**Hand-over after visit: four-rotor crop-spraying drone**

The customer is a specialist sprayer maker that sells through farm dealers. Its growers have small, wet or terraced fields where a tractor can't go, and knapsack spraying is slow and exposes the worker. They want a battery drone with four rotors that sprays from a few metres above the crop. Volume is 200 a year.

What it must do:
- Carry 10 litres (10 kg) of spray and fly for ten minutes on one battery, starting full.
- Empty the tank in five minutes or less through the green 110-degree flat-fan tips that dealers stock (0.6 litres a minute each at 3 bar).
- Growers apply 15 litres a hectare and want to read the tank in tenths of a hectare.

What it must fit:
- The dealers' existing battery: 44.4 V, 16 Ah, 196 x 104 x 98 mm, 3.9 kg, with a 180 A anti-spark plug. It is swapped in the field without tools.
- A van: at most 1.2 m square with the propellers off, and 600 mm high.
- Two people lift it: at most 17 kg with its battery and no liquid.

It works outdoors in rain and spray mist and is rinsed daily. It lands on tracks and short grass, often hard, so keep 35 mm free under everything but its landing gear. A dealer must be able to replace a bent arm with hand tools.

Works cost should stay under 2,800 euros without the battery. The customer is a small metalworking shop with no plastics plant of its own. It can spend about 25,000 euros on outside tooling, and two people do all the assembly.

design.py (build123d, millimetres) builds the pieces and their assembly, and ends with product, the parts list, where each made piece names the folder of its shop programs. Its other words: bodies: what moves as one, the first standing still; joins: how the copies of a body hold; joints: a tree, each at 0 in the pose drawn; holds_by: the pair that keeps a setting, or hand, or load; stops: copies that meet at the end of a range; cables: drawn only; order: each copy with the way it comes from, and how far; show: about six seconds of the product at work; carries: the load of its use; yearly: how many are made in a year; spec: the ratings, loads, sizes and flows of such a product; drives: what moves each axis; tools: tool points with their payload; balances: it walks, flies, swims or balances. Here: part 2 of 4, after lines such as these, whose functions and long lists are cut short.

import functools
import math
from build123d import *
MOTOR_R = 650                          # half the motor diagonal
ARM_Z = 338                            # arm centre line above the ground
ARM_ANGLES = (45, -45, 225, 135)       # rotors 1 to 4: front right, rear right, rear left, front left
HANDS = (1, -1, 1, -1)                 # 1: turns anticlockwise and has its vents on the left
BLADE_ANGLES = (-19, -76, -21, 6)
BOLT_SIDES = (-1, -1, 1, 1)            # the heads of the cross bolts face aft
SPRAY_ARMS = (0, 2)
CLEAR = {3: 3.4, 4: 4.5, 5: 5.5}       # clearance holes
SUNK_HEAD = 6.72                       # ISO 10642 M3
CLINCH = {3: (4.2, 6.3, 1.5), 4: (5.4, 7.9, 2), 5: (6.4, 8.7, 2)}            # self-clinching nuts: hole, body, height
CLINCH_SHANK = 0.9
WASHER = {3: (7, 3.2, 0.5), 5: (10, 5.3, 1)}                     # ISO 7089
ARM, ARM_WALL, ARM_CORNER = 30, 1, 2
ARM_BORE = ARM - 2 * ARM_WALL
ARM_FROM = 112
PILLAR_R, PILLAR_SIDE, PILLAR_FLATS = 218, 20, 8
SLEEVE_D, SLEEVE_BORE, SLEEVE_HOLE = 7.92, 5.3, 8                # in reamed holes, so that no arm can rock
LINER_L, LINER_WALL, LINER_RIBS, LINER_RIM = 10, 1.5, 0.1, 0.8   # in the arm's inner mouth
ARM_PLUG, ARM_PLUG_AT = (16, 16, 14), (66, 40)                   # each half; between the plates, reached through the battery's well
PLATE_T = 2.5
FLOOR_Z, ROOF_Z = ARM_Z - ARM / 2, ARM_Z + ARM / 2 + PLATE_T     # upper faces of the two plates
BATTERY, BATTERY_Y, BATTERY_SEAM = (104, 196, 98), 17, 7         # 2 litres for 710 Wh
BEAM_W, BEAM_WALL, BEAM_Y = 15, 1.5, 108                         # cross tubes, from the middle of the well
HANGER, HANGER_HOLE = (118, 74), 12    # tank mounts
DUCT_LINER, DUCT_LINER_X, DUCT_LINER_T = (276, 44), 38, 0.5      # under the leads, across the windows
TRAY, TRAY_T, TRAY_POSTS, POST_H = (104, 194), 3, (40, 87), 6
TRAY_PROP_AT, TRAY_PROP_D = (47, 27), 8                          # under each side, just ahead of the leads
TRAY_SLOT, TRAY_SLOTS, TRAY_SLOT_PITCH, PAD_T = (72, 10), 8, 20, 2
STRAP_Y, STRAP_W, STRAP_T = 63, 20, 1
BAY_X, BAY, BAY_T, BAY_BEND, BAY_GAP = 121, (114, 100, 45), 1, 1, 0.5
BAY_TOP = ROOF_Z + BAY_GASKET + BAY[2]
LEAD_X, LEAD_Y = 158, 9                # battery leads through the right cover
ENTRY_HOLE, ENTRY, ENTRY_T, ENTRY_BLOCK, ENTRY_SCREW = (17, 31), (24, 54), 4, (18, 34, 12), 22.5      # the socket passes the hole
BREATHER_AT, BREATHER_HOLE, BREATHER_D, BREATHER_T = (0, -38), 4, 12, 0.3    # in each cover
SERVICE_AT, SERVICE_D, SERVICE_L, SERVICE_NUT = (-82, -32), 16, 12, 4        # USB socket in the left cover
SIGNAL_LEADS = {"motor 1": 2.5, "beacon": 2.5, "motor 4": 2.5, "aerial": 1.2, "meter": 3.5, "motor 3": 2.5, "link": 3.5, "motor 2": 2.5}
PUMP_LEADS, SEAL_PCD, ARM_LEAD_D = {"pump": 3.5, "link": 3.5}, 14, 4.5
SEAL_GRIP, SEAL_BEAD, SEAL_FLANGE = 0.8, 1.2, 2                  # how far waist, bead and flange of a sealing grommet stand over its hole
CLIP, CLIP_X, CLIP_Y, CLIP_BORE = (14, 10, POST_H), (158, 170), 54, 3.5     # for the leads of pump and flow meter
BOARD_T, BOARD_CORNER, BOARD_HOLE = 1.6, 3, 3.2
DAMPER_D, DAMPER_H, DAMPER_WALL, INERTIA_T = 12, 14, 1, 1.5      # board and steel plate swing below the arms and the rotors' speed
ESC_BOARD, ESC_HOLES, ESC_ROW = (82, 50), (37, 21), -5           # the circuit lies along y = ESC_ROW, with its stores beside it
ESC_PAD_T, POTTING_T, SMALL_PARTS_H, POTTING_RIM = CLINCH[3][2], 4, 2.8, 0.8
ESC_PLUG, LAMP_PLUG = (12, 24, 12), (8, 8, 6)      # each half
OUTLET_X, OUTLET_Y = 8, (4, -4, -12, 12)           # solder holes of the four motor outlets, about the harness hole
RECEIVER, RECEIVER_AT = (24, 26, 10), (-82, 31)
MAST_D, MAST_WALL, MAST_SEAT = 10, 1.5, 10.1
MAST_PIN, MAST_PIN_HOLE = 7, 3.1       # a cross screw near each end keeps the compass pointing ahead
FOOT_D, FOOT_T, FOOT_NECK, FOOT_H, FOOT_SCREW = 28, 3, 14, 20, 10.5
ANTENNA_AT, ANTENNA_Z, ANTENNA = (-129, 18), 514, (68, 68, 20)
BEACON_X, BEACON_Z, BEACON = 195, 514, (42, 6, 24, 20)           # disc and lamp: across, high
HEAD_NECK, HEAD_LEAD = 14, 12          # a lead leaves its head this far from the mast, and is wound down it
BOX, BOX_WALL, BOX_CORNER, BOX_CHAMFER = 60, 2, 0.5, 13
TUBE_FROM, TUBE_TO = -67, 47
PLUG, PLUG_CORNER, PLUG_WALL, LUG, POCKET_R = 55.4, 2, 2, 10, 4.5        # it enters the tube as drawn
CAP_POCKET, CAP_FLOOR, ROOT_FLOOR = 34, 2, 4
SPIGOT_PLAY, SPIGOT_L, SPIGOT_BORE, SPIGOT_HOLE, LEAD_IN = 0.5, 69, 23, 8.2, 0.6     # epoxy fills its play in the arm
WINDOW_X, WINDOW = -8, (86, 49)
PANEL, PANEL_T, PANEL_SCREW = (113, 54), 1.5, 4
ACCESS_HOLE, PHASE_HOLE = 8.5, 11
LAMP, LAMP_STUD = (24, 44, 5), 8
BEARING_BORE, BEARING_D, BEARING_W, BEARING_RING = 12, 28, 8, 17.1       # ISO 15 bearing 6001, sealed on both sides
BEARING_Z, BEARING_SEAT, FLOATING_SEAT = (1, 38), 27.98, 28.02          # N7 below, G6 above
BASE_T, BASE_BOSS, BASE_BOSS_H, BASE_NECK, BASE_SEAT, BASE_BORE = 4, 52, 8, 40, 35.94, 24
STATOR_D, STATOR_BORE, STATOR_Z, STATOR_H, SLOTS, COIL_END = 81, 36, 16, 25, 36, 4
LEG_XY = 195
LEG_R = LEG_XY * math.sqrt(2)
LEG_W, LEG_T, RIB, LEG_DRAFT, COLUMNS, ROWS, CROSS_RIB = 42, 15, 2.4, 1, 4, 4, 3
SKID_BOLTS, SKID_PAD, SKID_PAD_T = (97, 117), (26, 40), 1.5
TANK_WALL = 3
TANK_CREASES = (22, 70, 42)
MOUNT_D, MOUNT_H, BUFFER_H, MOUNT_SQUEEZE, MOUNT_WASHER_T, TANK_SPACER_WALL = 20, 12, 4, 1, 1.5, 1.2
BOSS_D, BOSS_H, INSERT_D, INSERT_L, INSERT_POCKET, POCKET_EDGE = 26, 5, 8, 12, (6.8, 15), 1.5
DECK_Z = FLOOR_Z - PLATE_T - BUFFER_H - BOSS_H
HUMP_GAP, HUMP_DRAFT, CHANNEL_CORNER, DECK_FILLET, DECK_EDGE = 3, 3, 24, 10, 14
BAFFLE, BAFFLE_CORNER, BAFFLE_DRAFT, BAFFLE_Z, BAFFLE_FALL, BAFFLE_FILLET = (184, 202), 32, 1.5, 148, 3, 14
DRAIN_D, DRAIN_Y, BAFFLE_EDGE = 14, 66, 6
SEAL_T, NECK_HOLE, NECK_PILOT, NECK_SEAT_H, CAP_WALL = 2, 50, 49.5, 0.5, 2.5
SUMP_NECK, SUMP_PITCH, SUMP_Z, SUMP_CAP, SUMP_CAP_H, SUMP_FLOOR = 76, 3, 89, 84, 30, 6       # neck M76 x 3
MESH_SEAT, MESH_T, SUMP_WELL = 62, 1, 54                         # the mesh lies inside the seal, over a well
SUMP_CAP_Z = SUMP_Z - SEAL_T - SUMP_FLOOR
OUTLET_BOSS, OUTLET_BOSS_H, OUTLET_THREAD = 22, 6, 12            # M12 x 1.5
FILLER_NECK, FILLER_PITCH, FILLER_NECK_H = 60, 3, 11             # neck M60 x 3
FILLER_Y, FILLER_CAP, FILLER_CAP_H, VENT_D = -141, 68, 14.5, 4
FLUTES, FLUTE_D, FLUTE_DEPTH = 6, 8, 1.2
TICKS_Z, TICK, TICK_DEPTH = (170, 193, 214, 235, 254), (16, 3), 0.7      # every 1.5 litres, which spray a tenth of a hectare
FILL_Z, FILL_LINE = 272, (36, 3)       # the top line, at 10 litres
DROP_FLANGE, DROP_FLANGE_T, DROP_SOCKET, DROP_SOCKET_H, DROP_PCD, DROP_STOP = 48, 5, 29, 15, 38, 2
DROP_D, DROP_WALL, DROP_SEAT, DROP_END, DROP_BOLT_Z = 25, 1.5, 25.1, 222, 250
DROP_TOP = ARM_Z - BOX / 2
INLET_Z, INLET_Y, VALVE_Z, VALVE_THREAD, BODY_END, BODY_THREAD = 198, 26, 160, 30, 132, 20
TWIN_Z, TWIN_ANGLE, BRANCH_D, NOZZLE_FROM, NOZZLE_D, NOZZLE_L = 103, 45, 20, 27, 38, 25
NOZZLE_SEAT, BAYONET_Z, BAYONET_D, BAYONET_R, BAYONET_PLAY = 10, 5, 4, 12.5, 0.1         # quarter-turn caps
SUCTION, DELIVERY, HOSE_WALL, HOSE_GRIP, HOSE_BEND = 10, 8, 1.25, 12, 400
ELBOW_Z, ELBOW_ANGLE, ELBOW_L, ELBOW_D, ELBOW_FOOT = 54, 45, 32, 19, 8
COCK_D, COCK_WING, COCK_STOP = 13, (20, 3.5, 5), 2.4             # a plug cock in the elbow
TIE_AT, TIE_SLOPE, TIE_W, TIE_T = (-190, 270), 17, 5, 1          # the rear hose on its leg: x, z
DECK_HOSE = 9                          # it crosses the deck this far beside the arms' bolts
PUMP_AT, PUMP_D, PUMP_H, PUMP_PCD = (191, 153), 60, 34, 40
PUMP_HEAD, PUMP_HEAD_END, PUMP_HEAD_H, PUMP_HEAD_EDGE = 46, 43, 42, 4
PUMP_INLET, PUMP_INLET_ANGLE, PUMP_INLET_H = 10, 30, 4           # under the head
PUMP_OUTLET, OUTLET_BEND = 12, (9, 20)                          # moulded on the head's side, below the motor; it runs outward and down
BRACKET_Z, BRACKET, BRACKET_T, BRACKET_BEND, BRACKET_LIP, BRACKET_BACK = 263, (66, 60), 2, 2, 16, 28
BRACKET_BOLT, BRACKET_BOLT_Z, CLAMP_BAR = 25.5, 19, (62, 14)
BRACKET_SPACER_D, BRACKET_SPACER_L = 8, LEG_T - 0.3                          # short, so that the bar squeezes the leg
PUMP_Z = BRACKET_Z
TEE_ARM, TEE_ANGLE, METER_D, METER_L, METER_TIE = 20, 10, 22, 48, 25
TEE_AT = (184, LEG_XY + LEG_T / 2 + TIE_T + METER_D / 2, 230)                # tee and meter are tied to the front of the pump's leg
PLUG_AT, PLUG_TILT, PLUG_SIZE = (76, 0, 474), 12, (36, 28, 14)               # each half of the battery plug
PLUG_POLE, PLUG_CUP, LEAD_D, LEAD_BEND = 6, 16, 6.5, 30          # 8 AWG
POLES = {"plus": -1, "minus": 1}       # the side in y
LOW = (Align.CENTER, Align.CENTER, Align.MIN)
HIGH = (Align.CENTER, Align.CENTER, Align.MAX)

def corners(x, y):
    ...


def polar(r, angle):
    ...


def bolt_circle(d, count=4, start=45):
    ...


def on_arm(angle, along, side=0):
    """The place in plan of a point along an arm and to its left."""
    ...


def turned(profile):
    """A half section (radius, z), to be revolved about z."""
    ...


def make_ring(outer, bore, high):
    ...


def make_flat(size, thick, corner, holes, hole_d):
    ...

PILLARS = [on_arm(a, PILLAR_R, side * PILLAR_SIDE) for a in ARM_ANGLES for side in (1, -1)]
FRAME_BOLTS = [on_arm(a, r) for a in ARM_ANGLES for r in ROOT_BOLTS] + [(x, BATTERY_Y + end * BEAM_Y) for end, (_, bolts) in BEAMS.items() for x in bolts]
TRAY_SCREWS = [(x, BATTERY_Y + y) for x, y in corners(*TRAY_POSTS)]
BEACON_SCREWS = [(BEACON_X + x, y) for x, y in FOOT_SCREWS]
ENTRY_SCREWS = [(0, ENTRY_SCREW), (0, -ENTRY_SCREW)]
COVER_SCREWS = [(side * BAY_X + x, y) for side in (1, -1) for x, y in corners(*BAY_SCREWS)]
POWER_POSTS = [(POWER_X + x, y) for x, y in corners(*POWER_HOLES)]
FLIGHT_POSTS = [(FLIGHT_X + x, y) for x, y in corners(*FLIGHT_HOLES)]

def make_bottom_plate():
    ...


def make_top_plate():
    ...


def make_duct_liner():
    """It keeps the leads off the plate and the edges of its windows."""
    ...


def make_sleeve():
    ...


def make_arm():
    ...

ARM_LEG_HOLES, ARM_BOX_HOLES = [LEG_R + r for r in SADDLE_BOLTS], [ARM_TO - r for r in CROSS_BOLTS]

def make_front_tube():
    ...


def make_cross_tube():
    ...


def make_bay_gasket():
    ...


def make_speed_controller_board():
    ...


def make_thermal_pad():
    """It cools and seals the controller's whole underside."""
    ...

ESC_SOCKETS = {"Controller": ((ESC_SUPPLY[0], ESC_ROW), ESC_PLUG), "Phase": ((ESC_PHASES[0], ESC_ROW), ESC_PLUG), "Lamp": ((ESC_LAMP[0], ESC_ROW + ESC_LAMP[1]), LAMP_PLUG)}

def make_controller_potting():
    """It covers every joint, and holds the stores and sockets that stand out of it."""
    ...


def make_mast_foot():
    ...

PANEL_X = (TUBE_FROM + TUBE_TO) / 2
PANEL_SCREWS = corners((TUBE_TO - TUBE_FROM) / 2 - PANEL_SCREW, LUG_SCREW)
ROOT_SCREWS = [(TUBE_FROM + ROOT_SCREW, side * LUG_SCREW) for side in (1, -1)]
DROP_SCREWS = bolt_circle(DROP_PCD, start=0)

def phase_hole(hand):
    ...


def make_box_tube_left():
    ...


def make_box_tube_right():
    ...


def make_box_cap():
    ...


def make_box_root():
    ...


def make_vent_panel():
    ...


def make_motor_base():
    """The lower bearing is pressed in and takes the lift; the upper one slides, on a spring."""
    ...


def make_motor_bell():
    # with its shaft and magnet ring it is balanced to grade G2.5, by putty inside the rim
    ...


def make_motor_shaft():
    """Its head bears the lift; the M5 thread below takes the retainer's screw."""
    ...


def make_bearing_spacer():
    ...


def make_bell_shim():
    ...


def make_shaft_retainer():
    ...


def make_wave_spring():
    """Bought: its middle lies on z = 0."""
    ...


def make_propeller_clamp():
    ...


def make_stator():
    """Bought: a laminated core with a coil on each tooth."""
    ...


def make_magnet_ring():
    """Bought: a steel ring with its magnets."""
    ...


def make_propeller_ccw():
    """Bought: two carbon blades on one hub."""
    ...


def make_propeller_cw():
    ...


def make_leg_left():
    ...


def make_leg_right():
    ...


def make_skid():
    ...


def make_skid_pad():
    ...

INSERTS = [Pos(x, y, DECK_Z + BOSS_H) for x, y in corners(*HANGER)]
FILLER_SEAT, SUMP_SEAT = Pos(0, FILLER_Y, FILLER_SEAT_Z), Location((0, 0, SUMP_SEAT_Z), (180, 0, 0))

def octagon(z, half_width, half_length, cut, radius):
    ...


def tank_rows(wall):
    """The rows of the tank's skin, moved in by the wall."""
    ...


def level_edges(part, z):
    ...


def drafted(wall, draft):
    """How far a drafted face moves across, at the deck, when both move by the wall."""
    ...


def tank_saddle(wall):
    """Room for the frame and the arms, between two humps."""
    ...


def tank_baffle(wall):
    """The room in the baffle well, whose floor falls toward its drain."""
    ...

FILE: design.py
@functools.cache
def tank_body(wall=0):
    """The outside of the tank, or with a wall the room in it."""
    rows, top = list(tank_rows(wall)), BOSS_D / 2 - drafted(wall, 45)
    with BuildPart() as body:
        loft([octagon(*row) for row in rows], ruled=True)
        for row, radius in zip(rows[1:], TANK_CREASES):
            fillet(level_edges(body, row[0]), radius - wall)
        add(tank_saddle(wall), mode=Mode.SUBTRACT)
        fillet(body.edges(Select.NEW), DECK_EDGE - wall)
        add(tank_baffle(wall), mode=Mode.SUBTRACT)
        fillet(body.edges(Select.NEW).filter_by_position(Axis.Z, 0, BAFFLE_Z), BAFFLE_EDGE - wall)
        deck = body.faces().sort_by_distance((*HANGER, DECK_Z - wall))[0]
        fillet(deck.inner_wires()[0].edges(), BAFFLE_EDGE - wall)
        with Locations(*[place * Pos(0, 0, -wall) for place in INSERTS]):
            Cone(top + BOSS_H, top, BOSS_H, align=HIGH)
        for seat, d in ((FILLER_SEAT, FILLER_NECK), (SUMP_SEAT, SUMP_NECK)):
            with Locations(seat * Pos(0, 0, -wall)):
                Cylinder(d / 2 - wall, DECK_EDGE, align=HIGH)
    return body.part


def insert_pocket(wall=0):
    """The cored pocket for an insert, below z = 0; or with a wall, the plastic that melts onto its pin."""
    d, depth = INSERT_POCKET
    with BuildPart() as pocket:
        Cylinder(d / 2 + wall, depth + wall, align=HIGH)
        fillet(pocket.edges().group_by(Axis.Z)[0], POCKET_EDGE + wall)
    return pocket.part


def tank_ticks():
    """The level marks on the rear face, each on a plane that lies in that face."""
    with BuildPart() as ticks:
        for size, levels in ((TICK, TICKS_Z), (FILL_LINE, [FILL_Z])):
            spots = [tank_body().find_intersection_points(Axis((0, -MOTOR_R, z), (0, 1, 0)))[0] for z in levels]
            with Locations(*[Plane(point, (1, 0, 0), normal) for point, normal in spots]):
                Box(*size, 2 * TICK_DEPTH)
    return ticks.part


@functools.cache
def make_tank():
    with BuildPart() as tank:
        add(tank_body())
        add(tank_body(TANK_WALL), mode=Mode.SUBTRACT)
        with Locations(*INSERTS):
            add(insert_pocket(TANK_WALL))
            add(insert_pocket(), mode=Mode.SUBTRACT)
        add(tank_ticks(), mode=Mode.SUBTRACT)
        with Locations(FILLER_SEAT, SUMP_SEAT):
            Cylinder(NECK_HOLE / 2, 4 * TANK_WALL, mode=Mode.SUBTRACT)
    return tank.part


TANK_SPACER_L = ROOF_Z + MOUNT_H - DECK_Z - BOSS_H


def make_tank_spacer():
    """The bolt is tightened on it, and not on rubber or plastic."""
    return make_ring(SLEEVE_HOLE, SLEEVE_HOLE - 2 * TANK_SPACER_WALL, TANK_SPACER_L)


SEAL_SHEET = 2.5                       # squeezed to SEAL_T


def make_neck_gasket(neck):
    return make_ring(neck - 0.5, neck - 18, SEAL_SHEET)


def make_sump_gasket():
    return make_neck_gasket(SUMP_NECK)


def make_filler_gasket():
    return make_neck_gasket(FILLER_NECK)


# ================================================================ spray system
def make_drop_flange():
    """It hangs below z = 0."""
    with BuildPart() as flange:
        revolve(turned([(DROP_D / 2 - DROP_WALL, 0), (DROP_FLANGE / 2, 0), (DROP_FLANGE / 2, -DROP_FLANGE_T), (DROP_SOCKET / 2, -DROP_FLANGE_T), (DROP_SOCKET / 2, -DROP_SOCKET_H),
                        (DROP_SEAT / 2 + LEAD_IN, -DROP_SOCKET_H), (DROP_SEAT / 2, LEAD_IN - DROP_SOCKET_H), (DROP_SEAT / 2, -DROP_STOP), (DROP_D / 2 - DROP_WALL, -DROP_STOP)]), Axis.Z)
        with Locations(*DROP_SCREWS):
            Hole(CLEAR[4] / 2)
    return flange.part


DROP_L = DROP_TOP - DROP_STOP - DROP_END


def make_drop_tube():
    with BuildPart() as tube:
        add(make_ring(DROP_D, DROP_D - 2 * DROP_WALL, DROP_L))
        with Locations(Plane.YZ.shift_origin((0, 0, DROP_BOLT_Z - DROP_END))):
            Hole(CLEAR[4] / 2)
    return tube.part


PUMP_ON_BRACKET = (PUMP_AT[0] - LEG_XY, PUMP_AT[1] - LEG_XY + LEG_T / 2)
PUMP_SCREWS = [(PUMP_ON_BRACKET[0] + x, PUMP_ON_BRACKET[1] + y) for x, y in bolt_circle(PUMP_PCD)]


def make_pump_bracket():
    """A channel whose back, at y = 0, is clamped to the leg."""
    length, width = BRACKET
    with BuildPart() as bracket:
        with BuildSketch(Plane.YZ) as channel:
            Polygon((0, 0), (0, BRACKET_BACK), (-BRACKET_T, BRACKET_BACK), (-BRACKET_T, BRACKET_T), (BRACKET_T - width, BRACKET_T),
                    (BRACKET_T - width, BRACKET_LIP), (-width, BRACKET_LIP), (-width, 0), align=None)
            low = channel.vertices().group_by(Axis.Y)
            fillet(low[1], BRACKET_BEND)
            fillet(channel.vertices().group_by(Axis.Y)[0], BRACKET_BEND + BRACKET_T)
        extrude(amount=length / 2, both=True)
        with Locations(*PUMP_SCREWS):
            Hole(CLEAR[4] / 2)
        with Locations(Plane.XZ):
            with Locations((BRACKET_BOLT, BRACKET_BOLT_Z), (-BRACKET_BOLT, BRACKET_BOLT_Z)):
                Cylinder(CLEAR[4] / 2, 4 * BRACKET_T, mode=Mode.SUBTRACT)
    return bracket.part


def make_clamp_bar():
    return make_flat(CLAMP_BAR, PLATE_T, PLUG_CORNER, [(BRACKET_BOLT, 0), (-BRACKET_BOLT, 0)], CLEAR[4])


def make_bracket_spacer():
    return make_ring(BRACKET_SPACER_D, CLEAR[4], BRACKET_SPACER_L)


# ================================================================ bought parts
def make_cap_screw(d, length):
    """ISO 4762"""
    head, key = {3: (5.5, 2.5), 4: (7, 3), 5: (8.5, 4)}[d]
    with BuildPart() as screw:
        revolve(turned([(0, -length), (0.38 * d, -length), (d / 2, 0.12 * d - length), (d / 2, 0), (head / 2, 0), (head / 2, 0.9 * d), (0.45 * head, d), (0, d)]), Axis.Z)
        with BuildSketch(Plane.XY.offset(d)):
            RegularPolygon(key / 2, 6, major_radius=False)
        extrude(amount=-0.55 * d, mode=Mode.SUBTRACT)
    return screw.part


def make_button_screw(d, length):
    """ISO 7380"""
    head, high, key = 1.9 * d, 0.55 * d, {3: 2, 4: 2.5, 5: 3}[d]
    with BuildPart() as screw:
        with BuildSketch(Plane.XZ):
            with BuildLine():
                Polyline((0.39 * d, high), (0, high), (0, -length), (0.38 * d, -length), (d / 2, 0.12 * d - length), (d / 2, 0), (head / 2, 0), (head / 2, 0.15 * high))
                RadiusArc((0.39 * d, high), (head / 2, 0.15 * high), head / 2)
            make_face()
        revolve(axis=Axis.Z)
        with BuildSketch(Plane.XY.offset(high)):
            RegularPolygon(key / 2, 6, major_radius=False)
        extrude(amount=-0.6 * high, mode=Mode.SUBTRACT)
    return screw.part


def make_sunk_screw(length):
    """ISO 10642 M3"""
    with BuildPart() as screw:
        revolve(turned([(0, -length), (1.2, -length), (1.5, 0.3 - length), (1.5, 1.5 - SUNK_HEAD / 2), (SUNK_HEAD / 2, 0), (0, 0)]), Axis.Z)
        with BuildSketch():
            RegularPolygon(1, 6, major_radius=False)
        extrude(amount=-1.1, mode=Mode.SUBTRACT)
    return screw.part


def make_nut(d, flats, high, collar=0):
    """ISO 4035, or with the collar of a nylon insert ISO 10511"""
    with BuildPart() as nut:
        with BuildSketch():
            RegularPolygon(flats / 2, 6, major_radius=False)
        extrude(amount=high)
        if collar:
            Cylinder(0.45 * flats, high + collar, align=LOW)
        Hole(d / 2)
    return nut.part


def make_turned(profile):
    with BuildPart() as piece:
        revolve(turned(profile), Axis.Z)
    return piece.part


def make_clinch_nut(d):
    shank, body, high = CLINCH[d]
    return make_turned([(d / 2, -CLINCH_SHANK), (shank / 2, -CLINCH_SHANK), (shank / 2, 0), (body / 2, 0), (body / 2, high), (d / 2, high)])


STUD_L = 5


def make_standoff():
    """A spacer with a stud below and a tapped hole above."""
    with BuildPart() as standoff:
        with BuildSketch():
            RegularPolygon(5.5 / 2, 6, major_radius=False)
        extrude(amount=POST_H)
        Cylinder(3 / 2, STUD_L, align=HIGH)
        with Locations((0, 0, POST_H)):
            Cylinder(3 / 2, STUD_L, align=HIGH, mode=Mode.SUBTRACT)
    return standoff.part


def make_board_damper():
    """A thin hollow bulb between a stud below and a tapped cup above."""
    r, end, cup = DAMPER_D / 2, 4, DAMPER_H - STUD_L - 1
    with BuildPart() as damper:
        revolve(turned([(0, -STUD_L), (1.5, -STUD_L), (1.5, 0), (end, 0), (end, 1), (r, 3), (r, cup - 2), (end, cup), (end, DAMPER_H), (1.5, DAMPER_H), (1.5, cup + 1), (0, cup + 1),
                        (0, cup), (end - DAMPER_WALL, cup - 0.5), (r - DAMPER_WALL, cup - 2.5), (r - DAMPER_WALL, 3.5), (end - DAMPER_WALL, 1.5), (0, 1)]), Axis.Z)
        with Locations(Plane.YZ.shift_origin((0, 0, (cup + 1) / 2))):
            Hole(DAMPER_WALL)          # it breathes through these
    return damper.part


def make_tank_insert():
    """It cuts its own thread, and ends flush with its boss at z = 0."""
    r = INSERT_D / 2
    return make_turned([(5 / 2, 0), (r, 0), (r, 2 - INSERT_L), (r - 1, -INSERT_L), (5 / 2, -INSERT_L)])


def make_neck(d, high):
    """A spin-weld neck fitting on z = 0; its pilot centres it in the tank's wall."""
    bore = NECK_PILOT / 2 - CAP_WALL
    with BuildPart() as neck:
        revolve(turned([(bore, -TANK_WALL), (NECK_PILOT / 2, -TANK_WALL), (NECK_PILOT / 2, 0), (d / 2, 0), (d / 2, high - LEAD_IN), (d / 2 - LEAD_IN, high),
                        (d / 2 - TANK_WALL - LEAD_IN, high), (d / 2 - TANK_WALL - LEAD_IN, TANK_WALL), (bore, TANK_WALL)]), Axis.Z)
    return neck.part


def make_screw_cap(outer, high, floor, neck):
    """A fluted cap on z = 0, open upward."""
    with BuildPart() as cap:
        revolve(turned([(0, 0), (outer / 2 - 1, 0), (outer / 2, 1), (outer / 2, high), (neck / 2 + LEAD_IN, high), (neck / 2, high - LEAD_IN), (neck / 2, floor), (0, floor)]), Axis.Z)
        with PolarLocations(outer / 2 + FLUTE_D / 2 - FLUTE_DEPTH, FLUTES):
            Hole(FLUTE_D / 2)
    return cap.part


def make_sump_cap():
    with BuildPart() as cap:
        add(make_screw_cap(SUMP_CAP, SUMP_CAP_H, SUMP_FLOOR, SUMP_NECK))
        Cylinder(OUTLET_BOSS / 2, OUTLET_BOSS_H, align=HIGH)
        with Locations((0, 0, SUMP_FLOOR)):
            Cylinder(MESH_SEAT / 2, MESH_T, align=HIGH, mode=Mode.SUBTRACT)
            Cylinder(SUMP_WELL / 2, SUMP_FLOOR - CAP_WALL, align=HIGH, mode=Mode.SUBTRACT)
        Hole(OUTLET_THREAD / 2)
    return cap.part


def make_filler_cap():
    with BuildPart() as cap:
        add(make_screw_cap(FILLER_CAP, FILLER_CAP_H, CAP_WALL, FILLER_NECK))
        Hole(VENT_D / 2)
    return cap.part


def make_tank_bush(high):
    """It stands on a plate at z = 0, with its collar in the plate's hole."""
    return make_turned([(SLEEVE_HOLE / 2, -PLATE_T), (HANGER_HOLE / 2, -PLATE_T), (HANGER_HOLE / 2, 0), (MOUNT_D / 2, 0), (MOUNT_D / 2, high), (SLEEVE_HOLE / 2, high)])


def make_grommet(hole, wall, high=1.5, lip=1.5):
    """It sits in a wall whose upper face is z = 0."""
    r = hole / 2
    return make_turned([(r - lip, high), (r + lip, high), (r + lip, 0), (r, 0), (r, -wall), (r + lip, -wall), (r + lip, -wall - lip), (r - lip, -wall - lip)])


def make_sealing_grommet(hole, wall, leads):
    """Its tapered bead is pushed down through a wall whose upper face is z = 0; it grips each lead (place, diameter) in a hole of its own."""
    # the slits by which the leads are laid in lie shut, and are not drawn
    r, end = hole / 2, -wall - SEAL_FLANGE
    with BuildPart() as grommet:
        revolve(turned([(0, SEAL_FLANGE), (r + SEAL_FLANGE, SEAL_FLANGE), (r + SEAL_FLANGE, 0), (r + SEAL_GRIP, 0), (r + SEAL_GRIP, -wall), (r + SEAL_BEAD, -wall),
                        (r + SEAL_BEAD, -wall - LEAD_IN), (r - LEAD_IN, end), (0, end)]), Axis.Z)
        for at, d in leads:
            with Locations(at):
                Hole(d / 2)
    return grommet.part


def seal_holes(leads):
    """Place and diameter of each lead in its grommet."""
    return dict(zip(leads, zip(bolt_circle(SEAL_PCD, len(leads), 180 / len(leads)), leads.values())))


SIGNAL_WAYS, PUMP_WAYS = seal_holes(SIGNAL_LEADS), seal_holes(PUMP_LEADS)
HARNESS_WAYS = [((side * OUTLET_X, y), ARM_LEAD_D) for side in POLES.values() for y in OUTLET_Y]


def make_lead_entry():
    """Its two halves close round the battery leads, and take their pull."""
    # the halves are drawn as one
    with BuildPart() as entry:
        add(make_flat(ENTRY, ENTRY_T, BOARD_CORNER, ENTRY_SCREWS, CLEAR[3]))
        with BuildSketch():
            RectangleRounded(*ENTRY_BLOCK[:2], BOARD_CORNER)
        extrude(amount=ENTRY_BLOCK[2])
        with GridLocations(0, 2 * LEAD_Y, 1, 2):
            Hole(LEAD_D / 2 - 0.03)
    return entry.part


def make_service_socket():
    """With its cap on; it sits on a wall at z = 0."""
    r = SERVICE_D / 2
    return make_turned([(0, -SERVICE_L), (r, -SERVICE_L), (r, 0), (r + 3, 0), (r + 3, 2), (r + 1, 2), (r + 1, 6), (r, 7), (0, 7)])


def make_breather():
    with BuildPart() as breather:
        Cylinder(BREATHER_D / 2, BREATHER_T, align=LOW)
    return breather.part


def make_arm_liner():
    """It is pushed into the arm from z = 0 upward, and keeps the leads off the sawn edge."""
    with BuildPart() as liner:
        with BuildSketch():
            RectangleRounded(ARM_BORE + LINER_RIBS, ARM_BORE + LINER_RIBS, ARM_CORNER - ARM_WALL)
        extrude(amount=LINER_L)
        with BuildSketch():
            RectangleRounded(ARM_BORE + 2 * LINER_RIM, ARM_BORE + 2 * LINER_RIM, ARM_CORNER)
        extrude(amount=-LINER_WALL)
        chamfer(liner.edges().group_by(Axis.Z)[0], LINER_RIM)      # it leads the arm in between the plates
        with BuildSketch():
            RectangleRounded(ARM_BORE - 2 * LINER_WALL, ARM_BORE - 2 * LINER_WALL, ARM_CORNER)
        extrude(amount=LINER_L, both=True, mode=Mode.SUBTRACT)
    return liner.part


def make_tray_prop():
    """It keeps the battery tray off the leads below."""
    with BuildPart() as prop:
        Cylinder(TRAY_PROP_D / 2, POST_H, align=LOW)
    return prop.part


def make_cable_clip():
    """The lead runs along x."""
    length, _, high = CLIP
    with BuildPart() as clip:
        Box(*CLIP, align=LOW)
        with Locations((0, 0, high / 2)):
            Cylinder(CLIP_BORE / 2, length, rotation=(0, 90, 0), mode=Mode.SUBTRACT)
            Box(length, CLIP_BORE - 1, high, align=LOW, mode=Mode.SUBTRACT)
    return clip.part


def make_battery():
    with BuildPart() as battery:
        Box(*BATTERY, align=LOW)
        fillet(battery.edges(), 4)
        with BuildSketch(Plane.XY.offset(BATTERY[2] - BATTERY_SEAM)):
            Rectangle(*BATTERY[:2])
            RectangleRounded(BATTERY[0] - 1, BATTERY[1] - 1, 3.5, mode=Mode.SUBTRACT)
        extrude(amount=1, mode=Mode.SUBTRACT)
    return battery.part


def make_battery_strap():
    """Hook-and-loop webbing round pack and tray, with its buckle on the right."""
    wide, high = BATTERY[0], BATTERY[2] + PAD_T + TRAY_T
    with BuildPart() as strap:
        with BuildSketch(Plane.XZ):
            with Locations((0, high / 2)):
                RectangleRounded(wide + 2 * STRAP_T, high + 2 * STRAP_T, 2 * STRAP_T)
                Rectangle(wide, high, mode=Mode.SUBTRACT)
            with Locations((wide / 2 + 2, high - 22)):
                RectangleRounded(4, 16, 1)
        extrude(amount=STRAP_W / 2, both=True)
    return strap.part


def make_plug_half(size, nose):
    """One half of a plug, along -x from its mating face; the nose enters the other half."""
    # contacts, key and seal are not drawn
    length, wide, high = size
    depth, wall = min(10, length / 2), high / 7
    with BuildPart() as half:
        with BuildSketch(Plane.YZ):
            RectangleRounded(wide, high, high / 3)
        extrude(amount=-length)
        with BuildSketch(Plane.YZ):
            RectangleRounded(wide - 2 * wall, high - 2 * wall + 0.06 * nose, high / 3 - wall)
        extrude(amount=depth if nose else -depth, mode=Mode.ADD if nose else Mode.SUBTRACT)
    return half.part


def make_battery_plug_half(nose):
    with BuildPart() as half:
        add(make_plug_half(PLUG_SIZE, nose))
        with BuildSketch(Plane.YZ.offset(-PLUG_SIZE[0])):
            with GridLocations(2 * PLUG_POLE, 0, 2, 1):
                Circle(LEAD_D / 2 + 0.05)
        extrude(amount=PLUG_CUP, mode=Mode.SUBTRACT)
    return half.part


def head_neck():
    """It goes over a mast's end, below z = 0."""
    with BuildPart() as neck:
        with Locations((0, 0, -HEAD_NECK)):
            add(make_ring(FOOT_NECK, MAST_SEAT, HEAD_NECK))
        with Locations(Plane.YZ.shift_origin((0, 0, -MAST_PIN))):
            Hole(MAST_PIN_HOLE / 2)
    return neck.part


def make_antenna():
    with BuildPart() as antenna:
        with BuildSketch():
            RectangleRounded(*ANTENNA[:2], 12)
        extrude(amount=ANTENNA[2])
        fillet(antenna.edges().group_by(Axis.Z)[-1], 5)
        chamfer(antenna.edges().group_by(Axis.Z)[0], 2)
        add(head_neck())
    return antenna.part


def make_beacon():
    disc, thick, lamp, high = BEACON
    with BuildPart() as beacon:
        revolve(turned([(0, 0), (disc / 2, 0), (disc / 2, thick), (lamp / 2, thick), (lamp / 2, high - 3), (lamp / 2 - 3, high), (0, high)]), Axis.Z)
        add(head_neck())
    return beacon.part


def make_arm_lamp():
    with BuildPart() as lamp:
        with BuildSketch():
            RectangleRounded(*LAMP[:2], 3)
        extrude(amount=LAMP[2])
        chamfer(lamp.edges().group_by(Axis.Z)[-1], 1.5)
        Cylinder(LAMP_STUD / 2, 2 * CAP_FLOOR, align=HIGH)
    return lamp.part


def make_receiver():
    with BuildPart() as receiver:
        Box(*RECEIVER, align=LOW)
        fillet(receiver.edges().filter_by(Axis.Z), 2)
    return receiver.part


def make_outlet_mesh():
    with BuildPart() as mesh:
        Cylinder(MESH_SEAT / 2 - 0.1, MESH_T, align=LOW)
        with GridLocations(3, 3, 3, 3):
            Box(2.5, 2.5, 3 * MESH_T, mode=Mode.SUBTRACT)      # the weave is drawn over the outlet only
    return mesh.part


def push_socket(hose, length):
    """The barrel of a push fitting, along z, with its release ring."""
    return make_turned([(0, 0), (hose / 2 + 4, 0), (hose / 2 + 4, length - 4), (hose / 2 + 1.5, length - 4), (hose / 2 + 1.5, length - 2), (hose / 2 + 3.5, length - 2), (hose / 2 + 3.5, length), (0, length)])


def push_bore(hose, length):
    """Its passage, and the seat of the hose."""
    bore = hose / 2 - HOSE_WALL
    return make_turned([(0, -bore), (bore, -bore), (bore, length - HOSE_GRIP), (hose / 2, length - HOSE_GRIP), (hose / 2, length), (0, length)])


ELBOW_NECK = SUMP_CAP_Z - OUTLET_BOSS_H - ELBOW_Z
ELBOW_STUD = OUTLET_BOSS_H + CAP_WALL - 0.5
COLLET_L, COCK_TOP = 4, 6


def make_sump_elbow():
    """Two pegs below it stop the cock's wing, open and shut."""
    beside = (COCK_WING[1] + COCK_STOP) / 2
    with BuildPart() as elbow:
        with BuildSketch(Plane.XY.offset(ELBOW_NECK)):
            RegularPolygon(8.5, 6, major_radius=False)
        extrude(amount=-7)
        Cylinder(OUTLET_THREAD / 2, ELBOW_NECK + ELBOW_STUD, align=LOW)
        Cylinder(8, ELBOW_NECK - 7, align=LOW)
        with Locations((0, 0, -ELBOW_FOOT)):
            Cylinder(ELBOW_D / 2, 2 * ELBOW_FOOT + 2, align=LOW)
            with Locations((COCK_D / 2 + 1, -beside), (-beside, COCK_D / 2 + 1)):
                Cylinder(COCK_STOP / 2, 3, align=HIGH)
        with Locations(Plane.YZ):
            Cylinder(ELBOW_FOOT - 0.5, ELBOW_L - COLLET_L, align=LOW)
            add(push_bore(SUCTION, ELBOW_L), mode=Mode.SUBTRACT)
        Cylinder(4, 2 * ELBOW_L, align=LOW, mode=Mode.SUBTRACT)
        with Locations((0, 0, COCK_TOP)):
            Cylinder(COCK_D / 2, COCK_TOP + ELBOW_FOOT, align=HIGH, mode=Mode.SUBTRACT)
    return elbow.part


def make_cock_plug():
    """It is open with its wing along the hose."""
    bore = SUCTION / 2 - HOSE_WALL
    with BuildPart() as plug:
        with Locations((0, 0, COCK_TOP - 0.02)):
            Cylinder(COCK_D / 2 - 0.02, COCK_TOP + ELBOW_FOOT + 0.2, align=HIGH)
        with Locations((0, 0, -ELBOW_FOOT - 0.2)):
            Box(*COCK_WING, align=HIGH)
        with Locations((0, 0, -bore - 0.5)):
            Cylinder(4, COCK_D, align=LOW, mode=Mode.SUBTRACT)
        with Locations(Plane.YZ):
            Cylinder(bore, COCK_D, align=LOW, mode=Mode.SUBTRACT)
    return plug.part


PUMP_ROTOR = [(0, -8), (4, -8), (4, -10), (21, -10), (21, -29), (4, -29), (4, -PUMP_H), (0, -PUMP_H)]


def make_pump_motor():
    """It hangs below z = 0; the rotor runs inside."""
    with BuildPart() as motor:
        Cylinder(PUMP_D / 2, PUMP_H, align=HIGH)
        chamfer(motor.edges().filter_by(GeomType.CIRCLE), 2)
        revolve(turned([(0, -8), (4.05, -8), (4.05, -9.5), (21.5, -9.5), (21.5, -29.5), (4.05, -29.5), (4.05, -PUMP_H), (0, -PUMP_H)]), Axis.Z, mode=Mode.SUBTRACT)
        with Locations(*bolt_circle(PUMP_PCD)):
            Cylinder(4 / 2, 7, align=HIGH, mode=Mode.SUBTRACT)
    return motor.part


def make_pump_rotor():
    with BuildPart() as rotor:
        revolve(turned([(r, z - 0.1 * (z == -8)) for r, z in PUMP_ROTOR]), Axis.Z)
        with Locations((1, 0, -PUMP_H - 0.5)):
            Cylinder(8, 6, align=HIGH)         # the eccentric that works the diaphragms
        with Locations((0, 0, -PUMP_H)):
            Cylinder(4, 1, align=HIGH)
    return rotor.part

def make_pump_head():
    r, band, floor = PUMP_HEAD / 2, -PUMP_OUTLET - DELIVERY, HOSE_GRIP - PUMP_HEAD_H
    reach, down = r + OUTLET_BEND[0], OUTLET_BEND[1]
    outward, downward = Location((0, 0, -PUMP_OUTLET), (0, -90, 0)), Location((-reach, 0, -PUMP_OUTLET), (180, 0, 0))
    with BuildPart() as head:
        revolve(turned([(0, 0), (r, 0), (r, band), (PUMP_HEAD_END / 2, -PUMP_HEAD_H), (0, -PUMP_HEAD_H)]), Axis.Z)
        fillet(head.edges().group_by(Axis.Z)[0], PUMP_HEAD_EDGE)
        with Locations((*polar(-PUMP_INLET, PUMP_INLET_ANGLE), -PUMP_HEAD_H)):
            Cylinder(5, 2, align=HIGH)         # the cap over the bypass valve's spring
        with Locations(Location((*polar(PUMP_INLET, PUMP_INLET_ANGLE), floor), (180, 0, 0))):
            add(push_socket(SUCTION, PUMP_INLET_H + HOSE_GRIP))
            add(push_bore(SUCTION, PUMP_INLET_H + HOSE_GRIP), mode=Mode.SUBTRACT)
        with Locations(downward):
            add(push_socket(DELIVERY, down))
            Cylinder(DELIVERY, DELIVERY, align=HIGH)
        fillet(level_edges(head, DELIVERY - PUMP_OUTLET), HOSE_WALL)
        with Locations(outward):
            Cylinder(DELIVERY / 2 + 2, reach, align=LOW)
            Cylinder(DELIVERY / 2 - HOSE_WALL - LEAD_IN, reach, align=LOW, mode=Mode.SUBTRACT)
        with Locations(downward):
            add(push_bore(DELIVERY, down), mode=Mode.SUBTRACT)
        Cylinder(10, 7, align=HIGH, mode=Mode.SUBTRACT)
        with Locations((0, 0, floor)):
            Cylinder(PUMP_INLET + SUCTION / 2, band - floor, align=LOW, mode=Mode.SUBTRACT)
            Cylinder(DELIVERY / 2, -PUMP_OUTLET - floor, align=LOW, mode=Mode.SUBTRACT)
    return head.part


def make_tee():
    """Its run is upright, and its branch points along x."""
    with BuildPart() as tee:
        ways = ((0, 90, 0), (0, 0, 0), (180, 0, 0))
        Box(18, 18, 18)
        for way in ways:
            add(push_socket(DELIVERY, TEE_ARM), rotation=way)
        for way in ways:
            add(push_bore(DELIVERY, TEE_ARM), rotation=way, mode=Mode.SUBTRACT)
    return tee.part


def make_flow_meter():
    """Its stem plugs into the tee; it hangs below z = 0."""
    bore, r = DELIVERY / 2 - HOSE_WALL, METER_D / 2
    return make_turned([(bore, HOSE_GRIP), (DELIVERY / 2, HOSE_GRIP), (DELIVERY / 2, -2), (r - 3, -2), (r, -6), (r, 16 - METER_L), (8, 12 - METER_L), (8, -METER_L),
                        (DELIVERY / 2, -METER_L), (DELIVERY / 2, HOSE_GRIP - METER_L), (bore, HOSE_GRIP - METER_L)])


VALVE_FROM, VALVE_TO, BODY_STUD = 18, 30, 12


def make_nozzle_body():
    """Its inlet and its check valve face -y; z = 0 is the end of the drop tube."""
    stem, bore = DROP_D / 2 - DROP_WALL - 0.1, DELIVERY / 2 - HOSE_WALL
    inlet, valve, end, bolt = (z - DROP_END for z in (INLET_Z, VALVE_Z, BODY_END, DROP_BOLT_Z))
    with BuildPart() as body:
        revolve(turned([(0, bolt + 8), (stem - 1, bolt + 8), (stem, bolt + 7), (stem, 0), (14, 0), (14, -5), (12, -5), (12, valve + 22), (16, valve + 10), (16, end),
                        (BODY_THREAD / 2, end), (BODY_THREAD / 2, end - BODY_STUD), (0, end - BODY_STUD)]), Axis.Z)
        with Locations(Location((0, 0, inlet), (90, 0, 0))):
            Cylinder(8, INLET_Y - COLLET_L, align=LOW)
            add(push_bore(DELIVERY, INLET_Y), mode=Mode.SUBTRACT)
        with Locations(Location((0, 0, valve), (90, 0, 0))):
            Cylinder(VALVE_THREAD / 2, VALVE_TO, align=LOW)
        with Locations((0, 0, inlet + 4)):
            Cylinder(bore + 0.5, 2 * DROP_L, align=HIGH, mode=Mode.SUBTRACT)
        with Locations(Location((0, 0, bolt), (0, 90, 0))):
            Hole(CLEAR[4] / 2)
    return body.part


def make_valve_cap():
    with BuildPart() as cap:
        Cylinder(19, 18, align=LOW)
        with PolarLocations(19, 8):
            Cylinder(2.2, 15, align=LOW)
        chamfer(cap.edges().group_by(Axis.Z)[-1], 2)
        Cylinder(VALVE_THREAD / 2, VALVE_TO - VALVE_FROM, align=LOW, mode=Mode.SUBTRACT)
        with Locations((0, 0, 18)):
            Cylinder(4, 2, align=HIGH, mode=Mode.SUBTRACT)
    return cap.part


BRANCHES = [Location((0, 0, 0), (0, side * (180 - TWIN_ANGLE), 0)) for side in (1, -1)]


def make_twin_outlet():
    """A collar with two lugs, and two branches from z = 0."""
    top = BODY_END - TWIN_Z
    branch = NOZZLE_FROM + NOZZLE_SEAT
    with BuildPart() as twin:
        revolve(turned([(0, top), (19, top), (21, top - 3), (21, 9), (11, 5), (11, -6), (0, -6)]), Axis.Z)
        with Locations((0, 0, 9)):
            Box(54, 8, 14, align=LOW)
        with Locations(*BRANCHES):
            Cylinder(BRANCH_D / 2, branch, align=LOW)
            with Locations((0, 0, NOZZLE_FROM + BAYONET_Z)):
                Cylinder(BAYONET_D / 2, 2 * BAYONET_R, rotation=(90, 0, 0))
        with Locations(*BRANCHES):
            Cylinder(2.5, branch, align=LOW, mode=Mode.SUBTRACT)
        with Locations((0, 0, -3)):
            Cylinder(3.5, 2 * top, align=LOW, mode=Mode.SUBTRACT)
        with Locations((0, 0, top)):
            Cylinder(BODY_THREAD / 2, BODY_STUD, align=HIGH, mode=Mode.SUBTRACT)
    return twin.part


def bayonet_way():
    """For a lug: in along z at +x, and a quarter turn on to its stop at +y."""
    reach, wide = BAYONET_R + 3 * BAYONET_PLAY, BAYONET_D + 2 * BAYONET_PLAY
    with BuildPart() as way:
        with BuildSketch(Plane.XY.offset(BAYONET_Z - BAYONET_D / 2)):
            Circle(reach)
            with Locations((-BAYONET_D / 2, -wide / 2)):
                Rectangle(2 * reach, 2 * reach, align=Align.MIN, mode=Mode.INTERSECT)
        extrude(amount=wide)
        Box(reach, wide, BAYONET_Z, align=(Align.MIN, Align.CENTER, Align.MIN))
    return way.part


def make_nozzle_cap():
    """A winged cap with its flat-fan tip. The bayonet sets the fan across the V of the branches, so that all of it falls; swaths are flown along x."""
    r, bore = NOZZLE_D / 2, BRANCH_D / 2 - 0.03
    with BuildPart() as cap:
        revolve(turned([(bore, 0), (r - 3, 0), (r, 3), (r, NOZZLE_L - 7), (r - 3, NOZZLE_L - 6), (r - 4, NOZZLE_L), (6, NOZZLE_L), (5, NOZZLE_L + 5), (1, NOZZLE_L + 5),
                        (1, NOZZLE_L), (2.5, NOZZLE_L - 2), (2.5, NOZZLE_SEAT), (bore, NOZZLE_SEAT)]), Axis.Z)
        with PolarLocations(0, 2):
            add(bayonet_way(), mode=Mode.SUBTRACT)
        with PolarLocations(r, 2):
            with Locations((0, 0, 6)):
                Box(12, 5, 11, align=LOW)
        with PolarLocations(r, 6, 30):
            with Locations((0, 0, 3)):
                Cylinder(1.5, 10, align=LOW)
        with Locations((0, 0, NOZZLE_L + 5)):
            Box(1.2, 14, 4, mode=Mode.SUBTRACT)
    return cap.part


def bends(points, radius):
    """A run of straights through the points, rounded at each corner: the ends of all straights, each with its direction."""
    points = [Vector(p) for p in points]
    points = [points[0], *(b for a, b, c in zip(points, points[1:], points[2:]) if (b - a).get_angle(c - b) > 0.01), points[-1]]
    ways = [(b - a).normalized() for a, b in zip(points, points[1:])]
    spans = [(b - a).length for a, b in zip(points, points[1:])]
    turns = [0, *(math.tan(math.radians(a.get_angle(b)) / 2) for a, b in zip(ways, ways[1:])), 0]
    fits = [(span - 1) / max(a + b, 1e-6) for span, a, b in zip(spans, turns, turns[1:])]
    cuts = [0, *(turn * min(radius, a, b) for turn, a, b in zip(turns[1:], fits, fits[1:])), 0]
    return [stop for a, b, way, near, far in zip(points, points[1:], ways, cuts, cuts[1:]) for stop in ((a + way * near, way), (b - way * far, way))]


def swept(stops, d, bore=0):
    with BuildPart() as line:
        with BuildLine() as run:
            for k, ((a, way), (b, _)) in enumerate(zip(stops, stops[1:])):
                TangentArc(a, b, tangent=way) if k % 2 else Line(a, b)
        with BuildSketch(Plane(stops[0][0], z_dir=stops[0][1])):
            Circle(d / 2)
            if bore:
                Circle(bore / 2, mode=Mode.SUBTRACT)
        sweep(path=run.wire(), clean=False)
    return line.part


def make_hose(d, start, leaving, between, end, arriving, beyond=()):
    """A hose between the mouths of two fittings, with a straight end in each; it is held straight from between's last point to beyond's first."""
    start, leaving, end, arriving = Vector(start), Vector(leaving).normalized(), Vector(end), Vector(arriving).normalized()
    head, tail = [start, start + leaving * 3 * d, *between], [*beyond, end - arriving * 3 * d, end]
    stops = bends(head, HOSE_BEND)[:-1] + bends(tail, HOSE_BEND)[1:] if beyond else bends(head + tail, HOSE_BEND)
    stops[0], stops[-1] = (start - leaving * HOSE_GRIP, leaving), (end + arriving * HOSE_GRIP, arriving)
    return swept(stops, d, d - 2 * HOSE_WALL)


UP, DOWN = Vector(0, 0, 1), Vector(0, 0, -1)
SUCTION_PORT = Vector(*PUMP_AT, PUMP_Z - PUMP_H - PUMP_HEAD_H - PUMP_INLET_H) + Vector(polar(PUMP_INLET, PUMP_INLET_ANGLE))
PRESSURE_PORT = Vector(PUMP_AT[0] - PUMP_HEAD / 2, PUMP_AT[1], PUMP_Z - PUMP_H - PUMP_OUTLET)
METER_AT = Vector(TEE_AT) + DOWN * TEE_ARM
TEE_WAY = Vector(*polar(1, TEE_ANGLE))
NOZZLE_XY = MOTOR_R / math.sqrt(2)
TIE_EYE, TIE_WAY = Vector(TIE_AT[0], -LEG_XY - LEG_T / 2 - TIE_T - DELIVERY / 2, TIE_AT[1]), Vector(-1, 0, 0).rotate(Axis.Y, -TIE_SLOPE)


def make_suction_hose():
    return make_hose(SUCTION, (*polar(ELBOW_L, ELBOW_ANGLE), ELBOW_Z), (*polar(1, ELBOW_ANGLE), 0), [(85, 95, 45), (150, 140, 45), (197, 157, 100)], SUCTION_PORT, UP)


def make_pump_hose():
    return make_hose(DELIVERY, PRESSURE_PORT - Vector(OUTLET_BEND[0], 0, OUTLET_BEND[1]), DOWN, [(165, 155, 114), (162, 217, 112)], METER_AT + DOWN * METER_L, UP)


def make_front_hose():
    return make_hose(DELIVERY, Vector(TEE_AT) + TEE_WAY * TEE_ARM, TEE_WAY, [(336, 262, 204), (446, 356, 200)], (NOZZLE_XY, NOZZLE_XY - INLET_Y, INLET_Z), (0, 1, 0))


def make_rear_hose():
    """It crosses the tank's deck under the frame."""
    deck = (DECK_Z + FLOOR_Z - PLATE_T) / 2
    across = [(*on_arm(ARM_ANGLES[0], r, -DECK_HOSE), deck) for r in (PILLAR_R, -PILLAR_R)]
    between = [(163, 213, 300), *across, TIE_EYE - TIE_WAY * 40, TIE_EYE - TIE_WAY * 10]
    beyond = [TIE_EYE + TIE_WAY * 10, TIE_EYE + TIE_WAY * 50, (-305, -296, 200), (-425, -368, 184)]
    return make_hose(DELIVERY, Vector(TEE_AT) + UP * TEE_ARM, UP, between, (-NOZZLE_XY, INLET_Y - NOZZLE_XY, INLET_Z), (0, -1, 0), beyond)


def make_leg_tie(leg, eye, way, d):
    """Round a leg, with an eye that grips the diameter d."""
    with BuildPart() as tie:
        with BuildSketch(Plane((*leg, eye.Z))):
            RectangleRounded(LEG_W + 2 * TIE_T, LEG_T + 2 * TIE_T, TIE_T)
            Rectangle(LEG_W, LEG_T, mode=Mode.SUBTRACT)
        extrude(amount=TIE_W / 2, both=True)
        with Locations(Plane(eye, z_dir=way)):
            Cylinder(d / 2 + 0.9 * TIE_T, TIE_W)
            Cylinder(d / 2 - 0.03, 2 * TIE_W, mode=Mode.SUBTRACT)
    return tie.part


def make_hose_tie():
    return make_leg_tie((-LEG_XY, -LEG_XY), TIE_EYE, TIE_WAY, DELIVERY)


def make_meter_tie():
    return make_leg_tie((LEG_XY, LEG_XY), METER_AT + DOWN * METER_TIE, UP, METER_D)


# ================================================================ places
def facing(point, way, x_way=None):
    """At a point, with z along the given way."""
    return Location(Plane(origin=point, x_dir=x_way, z_dir=way))


def at_z(places, z, way=UP):
    return [facing((x, y, z), way, (1, 0, 0)) for x, y in places]


def each(frames, places):
    return [frame * place for frame in frames for place in places]


ARMS = [Location((0, 0, ARM_Z), (0, 0, angle)) for angle in ARM_ANGLES]
BOXES = [arm * Pos(MOTOR_R, 0, 0) for arm in ARMS]
MOTORS = [box * Pos(0, 0, BOX / 2) for box in BOXES]
ROTORS = [Location(motor.position, (0, 0, angle)) for motor, angle in zip(MOTORS, BLADE_ANGLES)]
SIDES = [box * facing((0, 0, 0), (0, hand, 0), (1, 0, 0)) for box, hand in zip(BOXES, HANDS)]        # z toward the vents
CROSSES = [arm * facing((r, 0, 0), (0, side, 0)) for arm, side in zip(ARMS, BOLT_SIDES) for r in ARM_BOX_HOLES]
LEG_BOLTS = [arm * facing((r, 0, 0), (0, side, 0)) for arm, side in zip(ARMS, BOLT_SIDES) for r in ARM_LEG_HOLES]
LEGS = [Pos(*on_arm(angle, LEG_R), ARM_Z) for angle in ARM_ANGLES]
SKID_ENDS = [facing((x, y, sum(SKID_BOLTS) / 2), (0, y, 0), (1, 0, 0)) for x, y in corners(LEG_XY, LEG_XY)]  # z outward
SKID_HOLES = [Pos(0, z - sum(SKID_BOLTS) / 2, 0) for z in SKID_BOLTS]
DROPS = [Location((*on_arm(ARM_ANGLES[k], MOTOR_R), 0), (0, 0, ARM_ANGLES[k] - 45)) for k in SPRAY_ARMS]
FLANGES = [BOXES[k] * Pos(0, 0, -BOX / 2) for k in SPRAY_ARMS]
BRACKET_AT = Pos(LEG_XY, LEG_XY - LEG_T / 2, BRACKET_Z)
BRACKET_BOLTS = [BRACKET_AT * facing((x, 0, BRACKET_BOLT_Z), (0, -1, 0)) for x in (BRACKET_BOLT, -BRACKET_BOLT)]
PLUG_PLACE, PLUG_WAY = Location(PLUG_AT, (0, PLUG_TILT, 0)), Vector(-1, 0, 0).rotate(Axis.Y, PLUG_TILT)
FEET, HEADS = [Pos(*ANTENNA_AT, BAY_TOP), Pos(BEACON_X, 0, ROOF_Z)], [Pos(*ANTENNA_AT, ANTENNA_Z), Pos(BEACON_X, 0, BEACON_Z)]
MAST_PINS = [end * facing((0, 0, z), (1, 0, 0)) for foot, head in zip(FEET, HEADS) for end, z in ((foot, FOOT_T + MAST_PIN), (head, -MAST_PIN))]
FLIP, TURN_ROUND = Rot(180, 0, 0), Rot(0, 0, 180)
ESC_Z = BOX_WALL - BOX / 2 + ESC_PAD_T
CONTROLLERS = [side * Pos(WINDOW_X, 0, ESC_Z) for side in SIDES]
ESC_PLUGS = {kind: each(CONTROLLERS, [Pos(*at, BOARD_T + size[0]) * Rot(0, -90, 0)]) for kind, (at, size) in ESC_SOCKETS.items()}
QUARTERS = [[math.copysign(1, v) for v in polar(1, angle)] for angle in ARM_ANGLES]                    # right, fore
ARM_PLUGS = [Location((right * ARM_PLUG_AT[0], fore * ARM_PLUG_AT[1], FLOOR_Z + ARM_PLUG[2] / 2), (0, 0, 90 * fore)) for right, fore in QUARTERS]
INERTIA_Z = ROOF_Z + DAMPER_H
POWER_Z, FLIGHT_Z = ROOF_Z + POST_H, INERTIA_Z + INERTIA_T + WASHER[3][2]
TRAY_Z, LID_Z = FLOOR_Z + POST_H, BAY_TOP - BAY_T
ENTRY_AT, COCK_AT = Pos(LEAD_X, 0, BAY_TOP), Location((0, 0, ELBOW_Z), (0, 0, ELBOW_ANGLE))
CLINCHED = [*at_z(TRAY_SCREWS, FLOOR_Z - PLATE_T, DOWN), *at_z(POWER_POSTS + FLIGHT_POSTS + BEACON_SCREWS, ROOF_Z - PLATE_T, DOWN), *at_z(COVER_SCREWS, ROOF_Z)]


def make_supply_lead(side):
    """From its cup in the socket, down through the cover to the power board."""
    cup, out = ((PLUG_PLACE * Pos(x, side * PLUG_POLE, 0)).position for x in (PLUG_SIZE[0] - PLUG_CUP, PLUG_SIZE[0] + 8))
    drop = PLUG_AT[2] - (LEAD_X - PLUG_AT[0]) * math.tan(math.radians(PLUG_TILT))
    stops = bends([cup, out, (LEAD_X, side * LEAD_Y, drop), (LEAD_X, side * LEAD_Y, POWER_Z + BOARD_T)], LEAD_BEND)
    return swept(stops, LEAD_D)


if __name__ == "__main__":
    sleeve, arm, bay_gasket, esc, thermal_pad, foot = make_sleeve(), make_arm(), make_bay_gasket(), make_speed_controller_board(), make_thermal_pad(), make_mast_foot()
    tube_left, tube_right, box_root, box_cap, panel = make_box_tube_left(), make_box_tube_right(), make_box_root(), make_box_cap(), make_vent_panel()
    base, bell, shaft, spacer, retainer, clamp = make_motor_base(), make_motor_bell(), make_motor_shaft(), make_bearing_spacer(), make_shaft_retainer(), make_propeller_clamp()
    stator, magnet_ring, shim = make_stator(), make_magnet_ring(), make_bell_shim()
    inner_ring, outer_ring = make_ring(BEARING_RING, BEARING_BORE, BEARING_W), make_ring(BEARING_D, BEARING_RING + 0.1, BEARING_W)
    propeller_ccw, propeller_cw, leg_left, leg_right, skid, skid_pad = make_propeller_ccw(), make_propeller_cw(), make_leg_left(), make_leg_right(), make_skid(), make_skid_pad()
    drop_flange, drop_tube, nozzle_body, valve_cap, twin, nozzle_cap = make_drop_flange(), make_drop_tube(), make_nozzle_body(), make_valve_cap(), make_twin_outlet(), make_nozzle_cap()
    collet, lamp, strap, wave_spring, potting = make_ring(15, DELIVERY, COLLET_L), make_arm_lamp(), make_battery_strap(), make_wave_spring(), make_controller_potting()
    clinch_m3, clinch_m4, clinch_m5, liner, clip, tray_prop = make_clinch_nut(3), make_clinch_nut(4), make_clinch_nut(5), make_arm_liner(), make_cable_clip(), make_tray_prop()
    bracket_spacer, sunk_m3x6, washer_m3, washer_m5 = make_bracket_spacer(), make_sunk_screw(6), make_ring(*WASHER[3]), make_ring(*WASHER[5])
    standoff, damper, pillar, breather = make_standoff(), make_board_damper(), make_nut(5, PILLAR_FLATS, ARM), make_breather()
    insert, tank_spacer, tank_washer = make_tank_insert(), make_tank_spacer(), make_ring(MOUNT_D, SLEEVE_BORE, MOUNT_WASHER_T)
    mount, buffer, small_grommet = make_tank_bush(MOUNT_H + MOUNT_SQUEEZE), make_tank_bush(BUFFER_H), make_grommet(PHASE_HOLE, BOX_WALL, BASE_T + 1)
    esc_socket, esc_plug, lamp_socket, lamp_plug, arm_socket, arm_plug = (make_plug_half(size, nose) for size in (ESC_PLUG, LAMP_PLUG, ARM_PLUG) for nose in (False, True))
    m3x5, m3x8, m3x20, m4x8, m4x10 = (make_button_screw(*size) for size in ((3, 5), (3, 8), (3, 20), (4, 8), (4, 10)))
    m4x20, m4x30, m4x35, m5x25, m5x40, m5x50 = (make_button_screw(*size) for size in ((4, 20), (4, 30), (4, 35), (5, 25), (5, 40), (5, 50)))
    cap_m5x12, cap_m5x60 = make_cap_screw(5, 12), make_cap_screw(5, 60)
    nut_m3, nut_m4, nut_m5 = make_nut(3, 5.5, 2.4, 1.6), make_nut(4, 7, 3.2, 1.8), make_nut(5, 8, 4.7, 1.5)

    assembly = Compound(children=[
        Pos(0, 0, FLOOR_Z - PLATE_T) * make_bottom_plate(),  # Bottom plate-1
        Pos(0, 0, ROOF_Z - PLATE_T) * make_top_plate(),  # Top plate-1
        *[place * sleeve for place in at_z(FRAME_BOLTS, FLOOR_Z) + each(LEG_BOLTS + CROSSES, [Pos(0, 0, -ARM / 2)])],  # Sleeve
        *[place * clinch_m3 for place in CLINCHED],  # Plate nut
        *[place * clinch_m5 for place in at_z(FRAME_BOLTS, FLOOR_Z - PLATE_T, DOWN)],  # Floor nut
        *[place * m5x40 for place in at_z(FRAME_BOLTS, ROOF_Z)],  # Frame bolt, thread lock
        *[place * m5x50 for place in at_z(PILLARS, FLOOR_Z - PLATE_T, DOWN)],  # Pillar bolt
        *[place * pillar for place in at_z(PILLARS, FLOOR_Z)],  # Pillar
        *[place * nut_m5 for place in at_z(PILLARS, ROOF_Z)],  # Frame nut
        *[place * Pos(ARM_FROM, 0, 0) * arm for place in ARMS],  # Arm
        *[place * liner for place in each(ARMS, [facing((ARM_FROM, 0, 0), (1, 0, 0), (0, 1, 0))])],  # Arm grommet
        Pos(0, BATTERY_Y + BEAM_Y, ARM_Z) * make_front_tube(),  # Front tube-1
        Pos(0, BATTERY_Y - BEAM_Y, ARM_Z) * make_cross_tube(),  # Cross tube-1
        Pos(DUCT_LINER_X, 0, FLOOR_Z) * make_duct_liner(),  # Duct liner-1
        *[place * arm_socket for place in ARM_PLUGS],  # Arm socket
        *[place * TURN_ROUND * arm_plug for place in ARM_PLUGS],  # Arm plug

        *[place * tube_left for place in BOXES[0::2]],  # Box tube left
        *[place * tube_right for place in BOXES[1::2]],  # Box tube right
        *[place * box_root for place in each(BOXES, [facing((TUBE_FROM, 0, 0), (-1, 0, 0), (0, -1, 0))])],  # Box root
        *[place * box_cap for place in each(BOXES, [facing((TUBE_TO, 0, 0), (1, 0, 0), (0, 1, 0))])],  # Box cap
        *[place * lamp for place in each(BOXES, [facing((TUBE_TO + BOX_CHAMFER, 0, 0), (1, 0, 0), (0, 1, 0))])],  # Arm lamp
        *[place * m4x10 for place in each(BOXES, at_z(ROOT_SCREWS, BOX / 2) + at_z(ROOT_SCREWS, -BOX / 2, DOWN))],  # Root screw, thread lock
        *[place * Pos(PANEL_X, 0, BOX / 2) * panel for place in SIDES],  # Vent panel
        *[place * Pos(PANEL_X, 0, 0) * hole * m3x8 for place in SIDES for hole in at_z(PANEL_SCREWS, BOX / 2 + PANEL_T)],  # Panel screw, thread lock
        *[place * clinch_m3 for place in each(CONTROLLERS, at_z(corners(*ESC_HOLES), -ESC_PAD_T))],  # Controller nut
        *[place * Pos(0, 0, -ESC_PAD_T) * thermal_pad for place in CONTROLLERS],  # Thermal pad
        *[place * esc for place in CONTROLLERS],  # Speed controller board
        *[place * Pos(0, 0, BOARD_T) * potting for place in CONTROLLERS],  # Controller potting
        *[place * esc_socket for place in ESC_PLUGS["Controller"]],  # Controller socket
        *[place * TURN_ROUND * esc_plug for place in ESC_PLUGS["Controller"]],  # Controller plug
        *[place * esc_socket for place in ESC_PLUGS["Phase"]],  # Phase socket
        *[place * TURN_ROUND * esc_plug for place in ESC_PLUGS["Phase"]],  # Phase plug
        *[place * lamp_socket for place in ESC_PLUGS["Lamp"]],  # Lamp socket
        *[place * TURN_ROUND * lamp_plug for place in ESC_PLUGS["Lamp"]],  # Lamp plug
        *[place * m3x5 for place in each(CONTROLLERS, at_z(corners(*ESC_HOLES), BOARD_T))],  # Controller screw, thread lock
        *[place * Pos(*phase_hole(hand), 0) * small_grommet for place, hand in zip(MOTORS, HANDS)],  # Phase grommet
        *[place * Pos(0, 0, ARM / 2) * m5x40 for place in CROSSES],  # Box bolt
        *[place * FLIP * Pos(0, 0, ARM / 2) * washer_m5 for place in CROSSES],  # Box washer
        *[place * FLIP * Pos(0, 0, ARM / 2 + WASHER[5][2]) * nut_m5 for place in CROSSES],  # Box nut

        *[place * base for place in MOTORS],  # Motor base
        *[place * Pos(0, 0, STATOR_Z) * stator for place in MOTORS],  # Motor stator
        *[place * Pos(0, 0, z) * outer_ring for place in MOTORS for z in BEARING_Z],  # Bearing outer ring
